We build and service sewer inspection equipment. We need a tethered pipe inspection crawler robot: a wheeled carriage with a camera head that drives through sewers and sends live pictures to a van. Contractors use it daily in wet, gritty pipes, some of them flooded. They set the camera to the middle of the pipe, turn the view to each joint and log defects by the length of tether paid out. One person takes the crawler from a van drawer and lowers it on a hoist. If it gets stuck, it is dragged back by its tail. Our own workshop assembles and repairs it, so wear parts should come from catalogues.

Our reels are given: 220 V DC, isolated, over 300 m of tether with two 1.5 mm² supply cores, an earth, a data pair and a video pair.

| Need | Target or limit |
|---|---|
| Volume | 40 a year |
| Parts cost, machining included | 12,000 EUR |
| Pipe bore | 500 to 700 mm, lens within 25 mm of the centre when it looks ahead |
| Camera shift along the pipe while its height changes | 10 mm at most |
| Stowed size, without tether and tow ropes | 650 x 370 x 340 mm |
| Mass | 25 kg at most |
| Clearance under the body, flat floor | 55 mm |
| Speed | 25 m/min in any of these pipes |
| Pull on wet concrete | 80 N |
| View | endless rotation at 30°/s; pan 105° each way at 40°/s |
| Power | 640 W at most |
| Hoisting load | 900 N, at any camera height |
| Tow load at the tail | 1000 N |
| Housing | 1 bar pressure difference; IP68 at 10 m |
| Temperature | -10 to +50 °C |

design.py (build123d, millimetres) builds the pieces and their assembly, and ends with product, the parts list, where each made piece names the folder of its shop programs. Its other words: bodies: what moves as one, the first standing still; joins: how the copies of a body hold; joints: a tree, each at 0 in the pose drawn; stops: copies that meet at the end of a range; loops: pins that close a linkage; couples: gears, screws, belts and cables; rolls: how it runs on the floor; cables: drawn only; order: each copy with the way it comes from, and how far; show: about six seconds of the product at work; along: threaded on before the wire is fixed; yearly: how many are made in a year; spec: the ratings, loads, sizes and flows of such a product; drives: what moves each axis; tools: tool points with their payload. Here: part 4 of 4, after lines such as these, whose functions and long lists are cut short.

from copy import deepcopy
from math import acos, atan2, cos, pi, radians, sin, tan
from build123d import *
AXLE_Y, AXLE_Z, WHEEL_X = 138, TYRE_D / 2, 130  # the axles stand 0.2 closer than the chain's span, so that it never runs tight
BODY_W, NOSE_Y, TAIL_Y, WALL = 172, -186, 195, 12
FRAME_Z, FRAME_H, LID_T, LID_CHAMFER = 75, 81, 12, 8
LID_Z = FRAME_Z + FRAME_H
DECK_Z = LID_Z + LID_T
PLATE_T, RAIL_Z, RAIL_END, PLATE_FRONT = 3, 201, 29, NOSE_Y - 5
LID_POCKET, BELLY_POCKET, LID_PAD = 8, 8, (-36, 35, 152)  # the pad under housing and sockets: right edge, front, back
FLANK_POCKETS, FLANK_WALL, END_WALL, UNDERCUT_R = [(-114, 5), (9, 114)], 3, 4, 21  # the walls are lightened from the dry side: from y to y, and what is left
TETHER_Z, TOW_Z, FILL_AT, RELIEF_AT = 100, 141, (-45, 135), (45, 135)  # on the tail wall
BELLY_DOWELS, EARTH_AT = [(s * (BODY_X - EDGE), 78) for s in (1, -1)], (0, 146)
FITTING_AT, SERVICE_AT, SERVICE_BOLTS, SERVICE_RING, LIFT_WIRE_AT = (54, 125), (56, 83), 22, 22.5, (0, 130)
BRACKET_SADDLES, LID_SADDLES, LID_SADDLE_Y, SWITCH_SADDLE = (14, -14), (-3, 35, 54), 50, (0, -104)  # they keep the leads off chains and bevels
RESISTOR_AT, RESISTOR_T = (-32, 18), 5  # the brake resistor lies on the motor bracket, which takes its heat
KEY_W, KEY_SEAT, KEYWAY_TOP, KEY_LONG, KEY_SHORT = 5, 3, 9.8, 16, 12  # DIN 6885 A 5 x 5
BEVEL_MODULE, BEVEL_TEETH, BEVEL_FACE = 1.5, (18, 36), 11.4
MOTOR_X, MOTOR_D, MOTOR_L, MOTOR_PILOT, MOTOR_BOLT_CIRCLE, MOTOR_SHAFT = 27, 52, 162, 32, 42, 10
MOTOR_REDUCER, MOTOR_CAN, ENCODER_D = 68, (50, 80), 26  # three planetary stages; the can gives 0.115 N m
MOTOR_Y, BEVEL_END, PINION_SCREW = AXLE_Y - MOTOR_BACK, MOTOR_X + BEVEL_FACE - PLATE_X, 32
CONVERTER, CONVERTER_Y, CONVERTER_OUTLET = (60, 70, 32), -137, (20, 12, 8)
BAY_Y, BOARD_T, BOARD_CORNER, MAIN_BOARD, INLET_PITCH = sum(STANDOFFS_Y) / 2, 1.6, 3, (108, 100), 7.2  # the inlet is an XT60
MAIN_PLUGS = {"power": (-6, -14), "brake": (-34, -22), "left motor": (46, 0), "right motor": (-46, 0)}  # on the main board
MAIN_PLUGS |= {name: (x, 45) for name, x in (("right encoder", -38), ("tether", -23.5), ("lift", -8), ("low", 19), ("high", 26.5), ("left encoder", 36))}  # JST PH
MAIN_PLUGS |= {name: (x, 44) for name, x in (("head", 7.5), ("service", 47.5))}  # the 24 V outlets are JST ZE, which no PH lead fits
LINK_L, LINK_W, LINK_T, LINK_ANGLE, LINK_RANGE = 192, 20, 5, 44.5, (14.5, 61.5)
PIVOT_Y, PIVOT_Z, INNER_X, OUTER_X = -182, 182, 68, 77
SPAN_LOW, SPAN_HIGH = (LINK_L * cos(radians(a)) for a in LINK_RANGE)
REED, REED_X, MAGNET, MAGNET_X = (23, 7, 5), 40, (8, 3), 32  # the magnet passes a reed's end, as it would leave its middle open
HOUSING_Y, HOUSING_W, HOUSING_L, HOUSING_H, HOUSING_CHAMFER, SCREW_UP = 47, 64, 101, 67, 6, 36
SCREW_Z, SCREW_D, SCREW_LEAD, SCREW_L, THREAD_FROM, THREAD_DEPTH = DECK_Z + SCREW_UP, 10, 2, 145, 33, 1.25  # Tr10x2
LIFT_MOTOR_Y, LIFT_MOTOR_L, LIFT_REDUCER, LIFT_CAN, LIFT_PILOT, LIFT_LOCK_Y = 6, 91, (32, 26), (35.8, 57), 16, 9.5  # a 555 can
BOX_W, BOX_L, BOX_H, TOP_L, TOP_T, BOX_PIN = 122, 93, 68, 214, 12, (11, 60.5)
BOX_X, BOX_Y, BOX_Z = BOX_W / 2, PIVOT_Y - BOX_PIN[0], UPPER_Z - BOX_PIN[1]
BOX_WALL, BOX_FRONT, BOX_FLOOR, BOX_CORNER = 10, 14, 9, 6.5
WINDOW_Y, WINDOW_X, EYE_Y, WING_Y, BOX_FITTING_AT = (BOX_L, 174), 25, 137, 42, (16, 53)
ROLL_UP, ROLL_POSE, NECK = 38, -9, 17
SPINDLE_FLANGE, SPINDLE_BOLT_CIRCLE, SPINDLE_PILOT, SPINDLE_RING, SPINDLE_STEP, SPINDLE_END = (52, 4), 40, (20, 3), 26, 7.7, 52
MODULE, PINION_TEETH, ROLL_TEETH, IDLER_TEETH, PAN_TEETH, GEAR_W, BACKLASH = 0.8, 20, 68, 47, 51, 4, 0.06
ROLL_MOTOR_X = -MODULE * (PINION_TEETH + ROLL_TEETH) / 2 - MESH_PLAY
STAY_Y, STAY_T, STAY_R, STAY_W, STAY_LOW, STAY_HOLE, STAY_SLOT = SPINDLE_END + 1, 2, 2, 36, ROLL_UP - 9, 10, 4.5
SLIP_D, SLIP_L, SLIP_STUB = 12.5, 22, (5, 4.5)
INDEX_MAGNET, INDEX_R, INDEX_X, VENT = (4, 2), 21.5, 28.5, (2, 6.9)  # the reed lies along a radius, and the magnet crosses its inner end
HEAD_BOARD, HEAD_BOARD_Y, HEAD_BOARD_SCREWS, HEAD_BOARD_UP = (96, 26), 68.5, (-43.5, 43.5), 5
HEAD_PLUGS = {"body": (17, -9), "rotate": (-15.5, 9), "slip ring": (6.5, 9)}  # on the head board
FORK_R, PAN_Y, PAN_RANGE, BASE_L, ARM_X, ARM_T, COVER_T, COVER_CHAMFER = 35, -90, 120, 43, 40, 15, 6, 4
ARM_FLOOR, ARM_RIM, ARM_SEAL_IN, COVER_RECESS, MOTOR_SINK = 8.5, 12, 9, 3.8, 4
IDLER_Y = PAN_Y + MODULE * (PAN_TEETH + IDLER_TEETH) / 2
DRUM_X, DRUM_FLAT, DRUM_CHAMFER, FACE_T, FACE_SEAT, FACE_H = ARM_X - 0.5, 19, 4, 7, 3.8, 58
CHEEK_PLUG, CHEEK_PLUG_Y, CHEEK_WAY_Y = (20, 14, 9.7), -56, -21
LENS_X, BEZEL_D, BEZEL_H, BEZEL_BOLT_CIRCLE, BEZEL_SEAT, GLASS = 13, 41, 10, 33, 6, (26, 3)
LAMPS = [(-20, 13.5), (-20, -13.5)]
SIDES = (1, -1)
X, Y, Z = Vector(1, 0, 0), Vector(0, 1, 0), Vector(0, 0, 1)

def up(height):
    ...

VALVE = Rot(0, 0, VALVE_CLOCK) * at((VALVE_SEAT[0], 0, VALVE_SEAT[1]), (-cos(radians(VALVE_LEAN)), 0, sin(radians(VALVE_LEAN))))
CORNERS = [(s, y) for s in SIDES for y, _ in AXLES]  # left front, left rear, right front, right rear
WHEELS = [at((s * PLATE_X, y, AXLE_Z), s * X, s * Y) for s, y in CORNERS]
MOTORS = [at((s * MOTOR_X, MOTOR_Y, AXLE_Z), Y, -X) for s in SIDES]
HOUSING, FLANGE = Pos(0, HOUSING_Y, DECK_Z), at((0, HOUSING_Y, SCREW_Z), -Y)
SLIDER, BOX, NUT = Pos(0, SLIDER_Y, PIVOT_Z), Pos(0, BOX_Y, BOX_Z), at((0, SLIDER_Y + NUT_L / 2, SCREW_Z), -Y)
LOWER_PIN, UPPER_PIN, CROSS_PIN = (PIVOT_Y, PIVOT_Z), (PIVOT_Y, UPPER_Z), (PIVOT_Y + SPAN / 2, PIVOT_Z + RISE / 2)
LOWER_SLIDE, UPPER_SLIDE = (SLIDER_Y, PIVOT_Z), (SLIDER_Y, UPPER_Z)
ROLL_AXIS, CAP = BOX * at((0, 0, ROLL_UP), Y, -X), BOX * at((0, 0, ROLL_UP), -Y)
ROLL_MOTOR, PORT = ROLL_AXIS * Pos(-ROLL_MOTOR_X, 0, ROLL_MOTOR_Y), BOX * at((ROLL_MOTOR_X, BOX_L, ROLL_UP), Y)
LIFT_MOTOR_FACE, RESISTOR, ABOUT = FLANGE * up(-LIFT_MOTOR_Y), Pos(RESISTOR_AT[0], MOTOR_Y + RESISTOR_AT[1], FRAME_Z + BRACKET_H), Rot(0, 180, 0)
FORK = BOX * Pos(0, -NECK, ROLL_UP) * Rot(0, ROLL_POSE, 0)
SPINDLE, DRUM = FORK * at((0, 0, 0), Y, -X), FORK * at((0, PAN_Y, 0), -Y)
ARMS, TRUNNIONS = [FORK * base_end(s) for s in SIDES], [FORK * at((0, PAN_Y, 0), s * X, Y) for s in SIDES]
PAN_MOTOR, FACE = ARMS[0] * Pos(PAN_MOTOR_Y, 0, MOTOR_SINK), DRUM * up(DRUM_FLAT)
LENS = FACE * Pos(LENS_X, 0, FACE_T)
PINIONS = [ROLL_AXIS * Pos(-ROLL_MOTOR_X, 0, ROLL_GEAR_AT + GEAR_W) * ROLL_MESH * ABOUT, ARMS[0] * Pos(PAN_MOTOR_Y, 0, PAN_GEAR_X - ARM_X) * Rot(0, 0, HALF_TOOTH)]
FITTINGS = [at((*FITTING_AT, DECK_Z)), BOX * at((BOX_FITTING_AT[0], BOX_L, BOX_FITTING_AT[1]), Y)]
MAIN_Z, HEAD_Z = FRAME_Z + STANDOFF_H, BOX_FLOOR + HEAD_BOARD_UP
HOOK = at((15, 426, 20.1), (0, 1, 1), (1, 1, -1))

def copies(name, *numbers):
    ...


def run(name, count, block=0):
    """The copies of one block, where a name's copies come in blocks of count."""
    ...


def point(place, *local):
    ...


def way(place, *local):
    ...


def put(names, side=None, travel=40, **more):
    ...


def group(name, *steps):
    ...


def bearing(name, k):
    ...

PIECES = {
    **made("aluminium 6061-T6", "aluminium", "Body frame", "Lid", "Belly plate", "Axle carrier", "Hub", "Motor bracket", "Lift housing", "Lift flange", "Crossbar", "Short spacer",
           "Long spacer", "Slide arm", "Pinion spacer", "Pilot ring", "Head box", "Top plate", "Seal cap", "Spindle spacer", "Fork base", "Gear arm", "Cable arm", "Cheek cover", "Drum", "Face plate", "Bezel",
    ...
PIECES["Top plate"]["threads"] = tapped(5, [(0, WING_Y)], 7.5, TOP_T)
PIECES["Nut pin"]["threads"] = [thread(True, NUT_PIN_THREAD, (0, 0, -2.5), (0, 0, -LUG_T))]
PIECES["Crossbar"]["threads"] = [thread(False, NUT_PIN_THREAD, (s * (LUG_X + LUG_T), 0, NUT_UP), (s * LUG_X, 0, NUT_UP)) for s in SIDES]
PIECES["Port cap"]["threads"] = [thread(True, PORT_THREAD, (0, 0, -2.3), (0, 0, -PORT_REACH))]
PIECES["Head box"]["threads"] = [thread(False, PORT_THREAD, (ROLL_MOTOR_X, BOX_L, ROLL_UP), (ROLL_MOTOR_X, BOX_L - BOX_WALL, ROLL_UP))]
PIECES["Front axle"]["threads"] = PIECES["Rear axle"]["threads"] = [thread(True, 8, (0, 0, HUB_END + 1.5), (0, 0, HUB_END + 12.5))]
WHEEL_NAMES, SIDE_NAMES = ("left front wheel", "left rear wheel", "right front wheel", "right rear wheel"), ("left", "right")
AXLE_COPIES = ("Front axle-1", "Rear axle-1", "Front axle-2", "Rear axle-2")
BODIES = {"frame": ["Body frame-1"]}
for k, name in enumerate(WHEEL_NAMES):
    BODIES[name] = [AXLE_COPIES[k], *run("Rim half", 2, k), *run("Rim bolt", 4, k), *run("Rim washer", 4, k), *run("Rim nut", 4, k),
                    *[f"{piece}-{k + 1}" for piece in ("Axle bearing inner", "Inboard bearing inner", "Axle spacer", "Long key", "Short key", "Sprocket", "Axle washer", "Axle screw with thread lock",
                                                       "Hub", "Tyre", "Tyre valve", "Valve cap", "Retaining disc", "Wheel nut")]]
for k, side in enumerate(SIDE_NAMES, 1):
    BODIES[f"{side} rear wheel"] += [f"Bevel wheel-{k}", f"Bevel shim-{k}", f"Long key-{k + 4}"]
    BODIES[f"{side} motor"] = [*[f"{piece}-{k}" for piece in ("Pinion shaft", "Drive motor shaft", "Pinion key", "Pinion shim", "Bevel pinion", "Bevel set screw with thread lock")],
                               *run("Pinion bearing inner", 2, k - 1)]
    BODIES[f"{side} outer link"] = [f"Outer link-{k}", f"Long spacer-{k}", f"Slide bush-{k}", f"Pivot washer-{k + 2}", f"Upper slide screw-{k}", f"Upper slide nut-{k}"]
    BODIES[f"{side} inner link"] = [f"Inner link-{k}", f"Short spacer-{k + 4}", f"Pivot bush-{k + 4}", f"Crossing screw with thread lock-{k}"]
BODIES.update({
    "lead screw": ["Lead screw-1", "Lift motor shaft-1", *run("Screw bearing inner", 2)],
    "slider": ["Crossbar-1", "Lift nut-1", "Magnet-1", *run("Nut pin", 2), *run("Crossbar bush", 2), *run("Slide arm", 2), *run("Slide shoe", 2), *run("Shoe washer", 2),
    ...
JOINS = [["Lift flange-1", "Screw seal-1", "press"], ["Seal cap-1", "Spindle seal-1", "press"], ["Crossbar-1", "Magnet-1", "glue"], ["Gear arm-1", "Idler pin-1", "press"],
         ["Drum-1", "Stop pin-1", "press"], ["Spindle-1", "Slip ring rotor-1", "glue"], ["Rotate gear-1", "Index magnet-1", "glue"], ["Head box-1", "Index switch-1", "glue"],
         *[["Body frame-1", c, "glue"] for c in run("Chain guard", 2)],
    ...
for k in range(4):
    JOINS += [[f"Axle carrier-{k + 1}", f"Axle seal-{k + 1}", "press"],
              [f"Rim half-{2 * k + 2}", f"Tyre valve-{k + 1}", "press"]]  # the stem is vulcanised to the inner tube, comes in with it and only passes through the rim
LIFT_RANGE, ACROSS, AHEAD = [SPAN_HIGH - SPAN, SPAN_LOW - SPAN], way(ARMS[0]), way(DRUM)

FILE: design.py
def hinge(name, on, where, axis, moves=None, **more):
    return {"name": name, "type": "hinge", "on": on, "moves": moves or name, "at": list(where), "axis": list(axis), **more}


def link_pin(side, pin, x=INNER_X):
    return [side * (x + LINK_T / 2), *pin]


JOINTS = [*[hinge(name, "frame", point(wheel, 0, 0, 0), X) for name, wheel in zip(WHEEL_NAMES, WHEELS)],
          *[hinge(f"{side} motor", "frame", point(motor, 0, 0, 0), Y) for side, motor in zip(SIDE_NAMES, MOTORS)],
          {"name": "lift", "type": "slide", "on": "frame", "moves": "slider", "at": point(SLIDER, 0, 0, 0), "axis": list(Y), "range": LIFT_RANGE},
          hinge("lead screw", "frame", point(FLANGE, 0, 0, 0), Y),
          *[hinge(f"{side} outer link", "frame", link_pin(s, LOWER_PIN, OUTER_X), X) for side, s in zip(SIDE_NAMES, SIDES)],
          *[hinge(f"{side} inner link", "slider", link_pin(s, LOWER_SLIDE), X) for side, s in zip(SIDE_NAMES, SIDES)],
          hinge("carrier", "left inner link", link_pin(1, UPPER_PIN), X),
          hinge("rotate", "carrier", point(ROLL_AXIS, 0, 0, 0), Y, "fork"), hinge("rotate motor", "carrier", point(ROLL_MOTOR, 0, 0, 0), Y),
          hinge("pan", "fork", point(DRUM, 0, 0, 0), ACROSS, "drum", range=[-PAN_RANGE, PAN_RANGE]),
          hinge("idler", "fork", point(ARMS[0], IDLER_Y, 0, ARM_FLOOR), ACROSS), hinge("pan motor", "fork", point(PAN_MOTOR, 0, 0, 0), ACROSS)]
LOOPS = [{"between": ["carrier", "right inner link"], "at": link_pin(-1, UPPER_PIN), "axis": list(X)}]
COUPLES = [{"follows": "lead screw", "drive": "lift", "ratio": -360 / SCREW_LEAD, "between": ["Lead screw-1", "Lift nut-1"]},
           {"follows": "rotate motor", "drive": "rotate", "ratio": -ROLL_TEETH / PINION_TEETH, "between": ["Pinion-1", "Rotate gear-1"]},
           {"follows": "idler", "drive": "pan", "ratio": -PAN_TEETH / IDLER_TEETH, "between": ["Idler-1", "Pan gear-1"]},
           {"follows": "pan motor", "drive": "idler", "ratio": -IDLER_TEETH / PINION_TEETH, "between": ["Pinion-2", "Idler-1"]}]
for k, (side, s) in enumerate(zip(SIDE_NAMES, SIDES), 1):
    LOOPS += [{"between": [f"{side} outer link", f"{side} inner link"], "at": link_pin(s, CROSS_PIN, OUTER_X), "axis": list(X)},
              {"between": ["carrier", f"{side} outer link"], "type": "slot", "at": [s * (BOX_X + PLATE_T / 2), *UPPER_SLIDE], "axis": list(X), "along": list(Y)}]
    COUPLES += [{"follows": f"{side} motor", "drive": f"{side} rear wheel", "ratio": s * BEVEL_TEETH[1] / BEVEL_TEETH[0], "between": [f"Bevel pinion-{k}", f"Bevel wheel-{k}"]},
                {"follows": f"{side} front wheel", "drive": f"{side} rear wheel", "between": [f"Sprocket-{2 * k - 1}", f"Sprocket-{2 * k}"], "belt": f"Chain-{k}"}]


def lead(diameter, finish, body, place, *corners):
    """A cable through corners given in place, each rounded to 3.3 diameters."""
    spots = [Vector(point(place, *corner)) for corner in corners]
    ways = [(b - a).normalized() for a, b in zip(spots, spots[1:])]
    through = [(spots[0], ways[0])]
    for corner, before, after in zip(spots[1:], ways, ways[1:]):
        back = 3.3 * diameter * tan(radians(before.get_angle(after) / 2))
        through += [(corner - before * back, before), (corner + after * back, after)]
    return {"d": diameter, "finish": finish, "through": [[body, list(spot), list(heading)] for spot, heading in (*through, (spots[-1], ways[-1]))]}


def to_main(plug, diameter, finish, height, *corners):
    """Runs at that height to a plug of the main board."""
    x, y = MAIN_PLUGS[plug]
    return lead(diameter, finish, "frame", up(0), *corners, (x, BAY_Y + y, height), (x, BAY_Y + y, MAIN_Z + BOARD_T))


def to_head(plug, diameter, finish, *corners):
    x, y = HEAD_PLUGS[plug]
    return lead(diameter, finish, "carrier", BOX, *corners, (x, HEAD_BOARD_Y + y, corners[-1][2]), (x, HEAD_BOARD_Y + y, HEAD_Z + BOARD_T))


def slack(diameter, x, height, side):
    """Corners of a service loop over the motors; it lets the lid stand 150 above the frame with its leads plugged in."""
    step = side * 8.5 * diameter
    return [(x, LOOP_Y[0], height), (x + step, LOOP_Y[0], height), (x + step, LOOP_Y[1], height), (x + 2 * step, LOOP_Y[1], height)]


def beside(cable, shift=Vector(-2.5, -2.5, -1.8)):
    """The second core of a twin lead."""
    return {**cable, "through": [[body, list(Vector(spot) + shift - shift.project_to_line(Vector(heading))), heading] for body, spot, heading in cable["through"]]}


def supply_core(side, finish):
    """From the converter's outlet round the board's front edge, in the nose wall's undercut, to the angled XT60 plug."""
    x, y, low, high = MAIN_PLUGS["power"][0] + side * INLET_PITCH / 2, NOSE_Y + END_WALL + 4, FRAME_Z + CONVERTER[2] + CONVERTER_OUTLET[2] / 2, MAIN_Z + BOARD_T + 4.2
    return lead(3.6, finish, "frame", up(0), (side * INLET_PITCH / 2, CONVERTER_Y - CONVERTER_OUTLET[1] / 2, low), (x, y, low), (x, y, high), (x, BAY_Y + MAIN_PLUGS["power"][1] - 8, high),
                (x, BAY_Y + MAIN_PLUGS["power"][1], MAIN_Z + BOARD_T))


def to_drum(z, finish, *corners):
    """From the plug under the cheek cover through the trunnion."""
    cable = lead(2, finish, "fork", FORK, (CHEEK_X, CHEEK_PLUG_Y - CHEEK_PLUG[0] / 2, z), (CHEEK_X, PAN_Y, z), (-48, PAN_Y, z))
    cable["through"] += lead(2, finish, "drum", DRUM, (-32, z, 0), *corners)["through"]
    return cable

# Supply. The reel feeds 220 V DC, isolated from the mains, and holds that feed's 6 A fuse and insulation monitor; its emergency stop cuts the feed, and with it every drive.
#   220 V, 3.3 A at most (197 V at the end of 300 m of 1.5 mm2): tether socket -> converter (cable 1). Earth: tether socket -> earth screw (cable 26).
#   24 V, 30 A: converter -> angled XT60 -> 20 A fuse on the main board, on two silicone cores of 2.5 mm2 (cables 2, 27), which bear the converter's own limit.
#   All loads take 11.8 A rated, and 24.5 A for some seconds.   5 V, 1 A: made on each board, by regulators that take 42 V.
#   What the motors feed back goes into the brake resistor (cable 28): a comparator on the main board switches it in at 27 V, where it takes 12 A.
#   Tether data (RS-485 with its ground) and video pairs: tether socket -> main board (cable 3).
#   Left and right drive motor, 4.7 A rated, 10.8 A at most: a DRV8245 bridge each (cables 4, 5, cores of 1 mm2); their encoders go to the controller (cables 6, 7).
#   Lift motor, 1.35 A rated, 1.9 A at most, and its encoder: DRV8871 (cable 8).   Service socket, 24 V and RS-485: cable 11.
#   Limit switches (cables 9, 10) close about 10 mm before each stop; the encoder counts the rest.
#   Head, 24 V 1 A, RS-485 and video: main board -> blue tube -> head board (cables 12 to 14).
#   Rotate motor and encoder: DRV8871 on the head board (cable 15); the index switch (cable 21) closes once a turn, and the middle of that arc is upright.
#   Pan motor and encoder: DRV8871, through the slip ring (cables 16, 17); it finds its zero at the stop pin. Both head motors get 0.24 A at most.
#   Camera (zoom and focus by RS-485) and lamps (switched by a MOSFET): slip ring -> plug under the right cheek cover -> hollow trunnion (cables 16, 25, 18 to 20).
#   Cables 29 to 35 are the second cores of the twin leads 4, 5, 9, 10, 20, 28 and 21.
#   Each head motor has a ribbon for its two poles (cables 15, 17) and one for its encoder (cables 36, 37). The others have several cores in one sheath.
#   Cables 12 to 16, 18 and 19 are drawn through tube, port, bearings and trunnion with their contacts crimped on, and get their plug housings afterwards.
#   No axis has a brake. The screw holds the lift, the reducers hold the head; the wheels can be turned from outside, and the motors hold them on a slope.
# Fill air, 0.7 to 1 bar: fill valve -> body -> blue tube -> head box -> the spindle's vent -> fork -> hollow trunnion -> drum. The relief valve opens at 1.3 bar.
# Cable 13 is a polyurethane tube 10 x 7.5 with the head's cable in it, 22 the dust cap's leash, 23 and 24 the tow bridle's wire ropes
POWER, SIGNAL, TAIL_IN, CAP_Y, ROTOR_END, REED_Z = "red plastic", "grey plastic", TAIL_Y - WALL - 2, MOTOR_Y - MOTOR_L + 4, NECK + SPINDLE_END - SLIP_L, LID_Z + LID_POCKET - 2.5
LOOP_Y, RISER_Y, CHEEK_X, CORE, RIBBON, LIFT_LEAD_Y, INDEX_Y = (-25, 28), -87, -57.4, 1.2, 1, HOUSING_Y + LIFT_MOTOR_Y + LIFT_MOTOR_L - 6, BOX_FRONT + REED[2] / 2
ENCODER_PIN, INDEX_PIN = [(HEAD_PLUGS["rotate"][0] + along, HEAD_BOARD_Y + HEAD_PLUGS["rotate"][1]) for along in (2, 6)]
ENCODER_LEAD_Z = ROLL_UP - 2.5  # the encoder's ribbon leaves the port cap's bore under that of the poles
LEASH = [(49, 73, 190, -1, 0.7), (46, 40, 210, -1, 0.05), (46, 24, 198, 0.2, -1), (46, 48, 182, 1, -0.15), (49, 73, 182, 1, 0)]  # place and heading
CABLES = [
    lead(4, POWER, "frame", up(0), (3, TAIL_IN, TETHER_Z), (3, 164, TETHER_Z), (17, 164, 139), (10, 50, 136), (0, 0, 119), (0, RISER_Y, 119), (0, RISER_Y, 92), (0, CONVERTER_Y + CONVERTER[1] / 2, 92)),
    supply_core(-1, POWER),
    to_main("tether", 3, SIGNAL, 150, (-4, TAIL_IN, TETHER_Z), (-4, 169, TETHER_Z), (-6, 169, 141), (-14, 95, 141), (-18, -30, 141), (-21, -55, 150)),
    *[to_main(f"{side} motor", 2.2, POWER, 156, (s * MOTOR_X, -66, AXLE_Z + MOTOR_CAN[0] / 2), (s * MOTOR_X, -66, 134), (s * 56, -66, 140), (s * 56, -95, 156)) for side, s in zip(SIDE_NAMES, SIDES)],
    *[to_main(f"{side} encoder", 2.4, SIGNAL, 148, (s * 20, CAP_Y, AXLE_Z + 11), (s * 9, CAP_Y, 123), (s * 9, -46, 123), (s * 30, -46, 131), (s * 30, -46, 148)) for side, s in zip(SIDE_NAMES, SIDES)],
    to_main("lift", 3, SIGNAL, 155, (0, LIFT_LEAD_Y, SCREW_Z - ENCODER_D / 2), (0, LIFT_LEAD_Y, 182), (0, LIFT_WIRE_AT[1] + 2, 171), (0, LIFT_WIRE_AT[1] + 2, 147), *slack(3, 0, 147, -1)),
    to_main("low", CORE, SIGNAL, REED_Z, (REED_X - REED[0] / 2, PIVOT_Y + SPAN_LOW, REED_Z), (15, PIVOT_Y + SPAN_LOW, REED_Z), *slack(CORE, 15, REED_Z, -1)),
    to_main("high", CORE, SIGNAL, 155, (REED_X - REED[0] / 2, PIVOT_Y + SPAN_HIGH, REED_Z), (SWITCH_SADDLE[0], PIVOT_Y + SPAN_HIGH, 160), (SWITCH_SADDLE[0], -155, 160), (14, -155, 155)),
    to_main("service", 3, SIGNAL, 147, (*SERVICE_AT, LID_Z - 4), (*SERVICE_AT, 140), (54, LOOP_Y[1], 147), *slack(3, 54, 147, -1)),
    to_main("head", 4, SIGNAL, 152, (*FITTING_AT, DECK_Z + 16), (*FITTING_AT, 142), (35, 65, 146), *slack(4, 35, 152, -1)),
    {"d": 10, "finish": "#1687c9 plastic", "through": [["frame", [*FITTING_AT, DECK_Z + 16], [0, 0, 1]], ["frame", [46, 134, 255], [-0.15, 0, 1]], ["carrier", [27, 78, 325], [-0.2, -1, 0.3]],
                                                     ["carrier", [17, 15, 317], [0, -1, -0.2]], ["carrier", point(FITTINGS[1], 0, 0, 16), [0, -1, 0]]]},
    to_head("body", 4, SIGNAL, (BOX_FITTING_AT[0], BOX_L + 16, BOX_FITTING_AT[1]), (BOX_FITTING_AT[0], BOX_L - WALL, BOX_FITTING_AT[1])),
    to_head("rotate", RIBBON, SIGNAL, (ROLL_MOTOR_X + 11.5, BOX_L, ROLL_UP), (ROLL_MOTOR_X + 16, 66, ROLL_UP), (-15.5, 66, ROLL_UP + 10)),
    to_head("slip ring", 3.5, SIGNAL, (0, SPINDLE_END + SLIP_STUB[1], ROLL_UP), (0, STAY_Y + 8, ROLL_UP)),
    lead(RIBBON, SIGNAL, "fork", FORK, (0, ROTOR_END, -3), (0, -10, -3), (-15, -10, -3), (-20, -13.4, -3)),
    to_drum(1.1, SIGNAL, (LENS_X - 13, 1.1, 0)),
    to_drum(-1.1, POWER, (-25, -1.1, 0), (LAMPS[1][0], LAMPS[1][1], 2), (*LAMPS[1], DRUM_FLAT)),
    lead(CORE, POWER, "drum", DRUM, (LAMPS[1][0] + 2, LAMPS[1][1], DRUM_FLAT), (LAMPS[1][0] + 2, LAMPS[1][1], 10), (*LAMPS[0], 10), (*LAMPS[0], DRUM_FLAT)),
    lead(CORE, SIGNAL, "carrier", BOX, (INDEX_X + REED[0] / 2, INDEX_Y, ROLL_UP), (48, INDEX_Y, ROLL_UP), (48, INDEX_PIN[1], 62), (*INDEX_PIN, 62), (*INDEX_PIN, HEAD_Z + BOARD_T)),
    {"d": 2.5, "finish": "black plastic", "through": [["frame", [x, y, z], [0, dy, dz]] for x, y, z, dy, dz in LEASH]},
    *[{"d": 2.5, "finish": "stainless steel", "through": [["frame", [0, TAIL_Y + 28, TOW_Z - 2], [s * 0.3, 1, -0.6]], ["frame", point(HOOK, -27, 0, 0), [-s * 0.3, 1, -0.45]]]} for s in SIDES],
    lead(2.5, SIGNAL, "fork", FORK, (0, ROTOR_END, 0), (0, -9.5, 0), (-25, -9.5, 0), (-39, -16, 0), (CHEEK_X, -16, 0), (CHEEK_X, CHEEK_PLUG_Y + CHEEK_PLUG[0] / 2, 0)),
    lead(2.5, "green plastic", "frame", up(0), (0, TAIL_IN, TETHER_Z - 6), (0, 174, TETHER_Z - 6), (0, 165, FRAME_Z + 2), (0, EARTH_AT[1] + 12, FRAME_Z + 2)),
    supply_core(1, "black plastic"),
    to_main("brake", 2.2, POWER, 159, point(RESISTOR, 0, -15.5, RESISTOR_T - 1.5), (-34, 24, 131), (-34, 8, 159))]
CABLES += [beside(CABLES[number - 1]) for number in (4, 5, 9, 10, 20, 28)] + [beside(CABLES[20], Vector(1.5, 1.5, 1.5))]
CABLES += [lead(RIBBON, SIGNAL, "carrier", BOX, (ROLL_MOTOR_X + 11.2, BOX_L, ENCODER_LEAD_Z), (ROLL_MOTOR_X + 16, 68, ENCODER_LEAD_Z), (ENCODER_PIN[0], 68, 45), (*ENCODER_PIN, 45),
                (*ENCODER_PIN, HEAD_Z + BOARD_T)),
           beside(CABLES[16], Vector(0, 0, -1.4))]


def key_path(inward):
    """Out of its seat, and from under the carrier or the chain."""
    return [[0, 0, KEY_SEAT + 0.2], list(4 * inward), [0, 0, 70]]


def axle_steps(k):
    n, out = k + 1, CORNERS[k][0] * X
    return [group(f"axle {n}", put(f"Axle carrier-{n}"), put(f"Carrier O-ring-{n}", -out), put(f"Axle seal-{n}", -out, 45), put(bearing("Axle bearing", n), -out),
                  put(AXLE_COPIES[k], out, 90), put(f"Axle spacer-{n}", -out, 70), put(bearing("Inboard bearing", n), -out, 70), put(f"Axle circlip-{n}", -out, 60),
                  put(f"Long key-{n}", Z), put(f"Short key-{n}", path=key_path(-out))),
            put(f"@axle {n}", out, 70), put(run("Carrier screw", 4, k), out)]


def chain_steps(k):
    """The endless chain goes on with both its sprockets."""
    n, inward = k + 1, -SIDES[k] * X
    return [group(f"chain {n}", put(run("Sprocket", 2, k)), put(f"Chain-{n}", in_place="wound")), put(f"@chain {n}", inward, 42), put(f"Bevel shim-{n}", inward, 30),
            put(f"Long key-{n + 4}", path=key_path(inward)), put(f"Bevel wheel-{n}", inward, 30), put(run("Axle washer", 2, k), inward, 10), put(run("Axle screw with thread lock", 2, k), inward, 16)]


def motor_steps(n):
    return [group(f"pinion shaft {n}", put(f"Pinion shaft-{n}"), put(bearing("Pinion bearing", 2 * n - 1), Y), put(f"Pinion spacer-{n}", -Y), put(bearing("Pinion bearing", 2 * n), -Y)),
            put(f"@pinion shaft {n}", -Y, 60), put(f"Pilot ring-{n}", -Y), put([f"Drive motor-{n}", f"Drive motor shaft-{n}"], -Y)]


def wheel_steps(k):
    n, out, stem = k + 1, CORNERS[k][0] * X, way(WHEELS[k] * VALVE)
    return [group(f"wheel {n}", put(f"Hub-{n}"), put(run("Rim bolt", 4, k), -out), put(f"Rim half-{2 * n - 1}", out), put(f"Tyre-{n}", out, 70), put(f"Rim half-{2 * n}", out),
                  put(run("Rim washer", 4, k), out), put(run("Rim nut", 4, k), out), put(f"Retaining disc-{n}", out), put(f"Tyre valve-{n}", stem, 8), put(f"Valve cap-{n}", stem, 10)),
            put(f"@wheel {n}", out, 70), put(f"Wheel nut-{n}", out)]


def both_sides(name, count, block=0, travel=20):
    """A row of screws, the left ones and then the right ones."""
    return [put(copies(name, *range(block + k * count + 1, block + (k + 1) * count + 1)), s * X, travel) for k, s in enumerate(SIDES)]


def carrier_screws(numbers):
    """Those of the nine screws in each carrier plate."""
    return [put(copies("Carrier plate screw with thread lock", *[n + 9 * k for n in numbers]), s * X, 20) for k, s in enumerate(SIDES)]


RIGHT, BEHIND = [-v for v in ACROSS], [-v for v in AHEAD]
FORK_STEPS = [
    put("Fork base-1"), group("spindle", put("Spindle-1"), put(["Spindle liner-1", "Spindle O-ring-1"], -Y, 45), put(["Slip ring rotor-1", "Slip ring stator-1"], Y), put("Spindle key-1", way(SPINDLE, 0, 1, 0))),
    put("@spindle", Y), put(run("Spindle screw", 4), Y, 60),
    put(["Base O-ring-1", *run("Arm dowel", 2)], ACROSS), put(["Base O-ring-2", *run("Arm dowel", 2, 1)], RIGHT),
    group("gear arm", put("Gear arm-1"), put(["Head motor-2", "Head motor shaft-2"], RIGHT), put(run("Pan motor screw", 2), ACROSS),
          put("Idler pin-1", ACROSS), put("Pinion-2", ACROSS), put("Pinion set screw with thread lock-2", way(PINIONS[1], 0, 1, 0), 6)),
    put("@gear arm", ACROSS, 60), put(run("Arm screw", 4), ACROSS),
    group("drum", put("Drum-1"), put("Stop pin-1", RIGHT)), put("@drum", RIGHT, 90),
    group("pan gear", put("Pan gear-1"), put(bearing("Pan bearing", 1), RIGHT), put(copies("Trunnion O-ring", 2, 1), RIGHT)), put("@pan gear", ACROSS), put("Idler-1", ACROSS),
    put("Cable arm-1", RIGHT), put(run("Arm screw", 4, 1), RIGHT), put("Cheek plug-1", RIGHT),
    group("trunnion", put("Cable trunnion-1"), put(bearing("Pan bearing", 2), ACROSS), put(copies("Trunnion O-ring", 4, 3), ACROSS), put("Trunnion liner-1", RIGHT)),
    put("@trunnion", RIGHT), put(run("Trunnion set screw with thread lock", 2), AHEAD),
    group("face", put("Face plate-1"), put("Window O-ring-1", AHEAD), put("Window-1", AHEAD), put("Bezel-1", AHEAD), put(run("Bezel screw", 4), AHEAD),
          put(run("Lamp O-ring", 2), AHEAD), *[put([f"Lamp-{k}", f"Lamp lens-{k}"], AHEAD) for k in (1, 2)], put("Camera-1", BEHIND), put(run("Camera screw", 2), BEHIND)),
    put("Drum O-ring-1", AHEAD), put("@face", AHEAD, 60), put(run("Face screw", 6), AHEAD),
    *[step for k, side in enumerate((ACROSS, RIGHT)) for step in (put(f"Cheek O-ring-{k + 1}", side), put(f"Cheek cover-{k + 1}", side), put(run("Cover screw", 8, k), side))]]
CARRIER_STEPS = [
    put("Head box-1"), put("Index switch-1", path=[[0, 5, 0], [0, 0, 50]]), put(bearing("Spindle bearing", 1), -Y),
    group("cap", put("Seal cap-1"), put("Spindle seal-1", -Y), put("Seal circlip-1", -Y), put("Cap O-ring-1", Y)), put("@cap", -Y), put(run("Cap screw", 4), -Y),
    put(run("Short standoff", 2), Z, 70), put("Head board-1", Z, 70), put(run("Board screw", 2, 2), Z, 70),
    group("rotate gear", put("Rotate gear-1"), put("Index magnet-1", -Y)), put("@rotate gear", path=[[0, 10, 0], [0, 0, 70]]),
    group("fork", *FORK_STEPS), put("@fork", -Y, 70), put("Spindle spacer-1", path=[[0, 34, 0], [0, 0, 70]]),
    put(bearing("Rear spindle bearing", 1), path=[[0, 18, 0], [0, 0, 70]]), put("Spindle circlip-1", path=[[0, 10, 0], [0, 0, 70]]),
    put("Slip ring stay-1", path=[[0, 8, 0], [0, 0, 50]]), put(run("Stay screw", 2), Z), put("Slip ring bush-1", path=[[0, 8, 0], [0, 0, 50]]),
    group("rotate drive", put("Motor mount-1"), put(["Head motor-1", "Head motor shaft-1"], Y), put(run("Rotate motor screw", 2), -Y), put("Pinion-1", -Y),
          put("Pinion set screw with thread lock-1", way(PINIONS[0], 0, 1, 0), 6)),
    put("@rotate drive", Y, 90), put("Mount set screw with thread lock-2", Z), group("port cap", put("Port cap-1"), put("Port O-ring-1", -Y)), put("@port cap", Y), put("Tube fitting-2", Y),
    put("Carrier plate-1", X), put("Carrier plate-2", -X), *carrier_screws(range(6, 10))]
# The head box is closed on the robot, once the head's cable is plugged in
TOP_STEPS = [put("Box O-ring-1", Z), put("Top plate-1", Z), put(run("Top plate screw", 6), Z), *carrier_screws(range(1, 6)), put(["Lifting eye-1", "Accessory stud-1"], Z), put("Wing nut-1", Z)]
LID_STEPS = [
    put("Lid-1"), put([*run("Limit switch", 2), *copies("Cable saddle", 3, 4, 5, 6)], -Z), put(["Lid liner-1", "Socket O-ring-1"], Z), put(["Tube fitting-1", "Service socket-1"], Z), put(run("Socket screw", 4), Z),
    group("lift drive", put("Lift housing-1"), group("lift motor", put("Lift motor mount-1"), put(["Lift motor-1", "Lift motor shaft-1"], Y), put(run("Lift motor screw", 4), -Y)),
          put("@lift motor", -Y, 110), put("Mount set screw with thread lock-1", -Z),
          group("screw", put("Lead screw-1"), put(bearing("Screw bearing", 1), Y), put(bearing("Screw bearing", 2), -Y, 150), group("flange", put("Lift flange-1"), put("Screw seal-1", Y)),
                put("@flange", -Y, 160), put("Screw circlip-1", Y), put("Flange O-ring-1", Y)),
          put("@screw", -Y), put(run("Flange screw", 4), -Y), put(["Housing O-ring-1", *run("Housing dowel", 2)], -Z), put("Lift nut-1", -Y, 75, lead=SCREW_LEAD, at=point(NUT, 0, 0, 0))),
    put("@lift drive", Z), put(run("Housing screw", 4), -Z)]
ORDER = [
    put("Body frame-1"), put(["Tether socket-1", "Fill valve-1", "Relief valve-1", "Tow eye seal-1"], Y), put("Tow eye-1", Y), put("Side plate-1", X), put("Side plate-2", -X), *both_sides("Side plate screw", 1, 12),
    *[step for k in range(4) for step in axle_steps(k)], *chain_steps(0), *chain_steps(1),
    put(["Body O-ring-2", *run("Belly dowel", 2)], -Z), group("belly", put("Belly plate-1"), put(run("Wear strip", 2), Z)), put("@belly", -Z), put(run("Lid screw", 20, 1), -Z), *both_sides("Side plate screw", 4, 14),
    put("Earth lug-1", Z, 100), put("Earth screw-1", Z, 100),
    group("motors", put("Motor bracket-1"), *motor_steps(1), *motor_steps(2), put(run("Drive motor screw", 8), Y, 50),
          put(run("Pinion shim", 2), Y), put(run("Pinion key", 2), Z), put(run("Bevel pinion", 2), Y), put(run("Bevel set screw with thread lock", 2), Z, 8)),
    put("@motors", path=[[0, -12, 0], [0, 0, 130]]), put(run("Bracket dowel", 2), Z, 90), put(run("Bracket screw", 3), Z, 90), put(run("Cable saddle", 2), Z),
    put("Brake resistor-1", Z), put("Resistor screw-1", Z),
    put("Converter-1", Z, 100), put(run("Converter screw", 4), Z, 100), put(run("Tall standoff", 4), Z, 100), put("Main board-1", Z, 80), put(run("Board screw", 4), Z, 80), put(run("Chain guard", 2), Z, 50),
    put("Body O-ring-1", Z), group("lid", *LID_STEPS), put("@lid", Z), put(run("Lid screw", 20), Z), *both_sides("Side plate screw", 6),
    group("slider", put("Crossbar-1"), put("Magnet-1", -Z), *[put(f"{piece}-{k}", s * X) for k, s in enumerate(SIDES, 1) for piece in ("Crossbar bush", "Inner link", "Slide arm")]),
    put("@slider", path=[[0, -70, 0], [0, 0, 60]]),
    *[put(name, s * X, 30) for k, s in enumerate(SIDES, 1) for name in (f"Nut pin-{k}", f"Slide shoe-{k}", f"Shoe washer-{k}", f"Crossbar screw with thread lock-{k}")],
    group("carrier", *CARRIER_STEPS), put("@carrier", Z, 100),
    *[step for k, s in enumerate(SIDES, 1) for step in (
        put(f"Short spacer-{k + 2}", Y, 24), put(f"Pivot bush-{k + 2}", s * X), put(f"Pivot washer-{k}", s * X), put(f"Upper pivot screw with thread lock-{k}", s * X),
        put(f"Outer link-{k}", Z, 60), put(f"Short spacer-{k}", -Y), put(f"Pivot bush-{k}", -s * X, 15), put(f"Lower pivot screw with thread lock-{k}", s * X), put(f"Lower pivot nut-{k}", -s * X, 15),
        put(f"Short spacer-{k + 4}", Y), put(f"Pivot bush-{k + 4}", s * X), put(f"Crossing screw with thread lock-{k}", s * X),
        put(f"Long spacer-{k}", Z), put(f"Slide bush-{k}", -s * X, 15), put(f"Pivot washer-{k + 2}", s * X), put(f"Upper slide screw-{k}", s * X), put(f"Upper slide nut-{k}", -s * X, 15))],
    *TOP_STEPS, *[step for k in range(4) for step in wheel_steps(k)], put("Snap hook-1", Z)]

product = {
    "name": "Pipe inspection crawler robot",
    "yearly": 40,
    "pieces": PIECES,
    "bodies": BODIES,
    "joins": JOINS,
    "joints": JOINTS,
    "loops": LOOPS,
    "couples": COUPLES,
    "stops": [{"joint": "lift", "at": end, "between": ["Slide shoe-1", "Side plate-1"]} for end in LIFT_RANGE],
    "rolls": {"along": [0, -1, 0], "wheels": [[name, f"Tyre-{k}"] for k, name in enumerate(WHEEL_NAMES, 1)]},
    "drives": [*[{"joint": f"{side} rear wheel", "by": [f"Drive motor-{k}", f"Drive motor shaft-{k}"], "rated": 12, "peak": 24, "speed": 300} for k, side in enumerate(SIDE_NAMES, 1)],
               # The lift's forces hold for a dry thread (friction 0.3) and count the shoes' friction; with the lift down it needs 200 N.
               {"joint": "lift", "by": ["Lift motor-1", "Lift motor shaft-1"], "rated": 270, "peak": 400, "speed": 10},
               {"joint": "rotate", "by": ["Head motor-1", "Head motor shaft-1"], "rated": 1.2, "peak": 2.5, "speed": 35},
               {"joint": "pan", "by": ["Head motor-2", "Head motor shaft-2"], "rated": 0.8, "peak": 1.8, "speed": 45}],
    "tools": [{"on": "Bezel-1", "at": point(LENS, 0, 0, BEZEL_H), "payload_kg": 0}],  # the camera head is all that the lift carries
    "cables": CABLES,
    "order": ORDER,
    "show": [{"move": {"roll": 300, "lift": LIFT_RANGE[1]}, "seconds": 1.6}, {"light": True, "seconds": 0.3}, {"move": {"lift": LIFT_RANGE[0]}, "seconds": 1.4},
             {"move": {"pan": -90}, "seconds": 0.8}, {"move": {"rotate": 360}, "seconds": 2, "steady": True}, {"move": {"pan": 0, "lift": 0, "roll": 450}, "seconds": 1.2}],
    "spec": {"grams": 20000, "volts": 220, "watts": 640, "ip": 68, "use": "outdoor, wet", "celsius": [-10, 50],
             "loads": [{"on": "Lifting eye-1", "newtons": 900, "way": list(Z)}, {"on": "Tow eye-1", "newtons": 1000, "way": list(Y)}, {"in": "Body frame-1", "bar": 1}]},
}
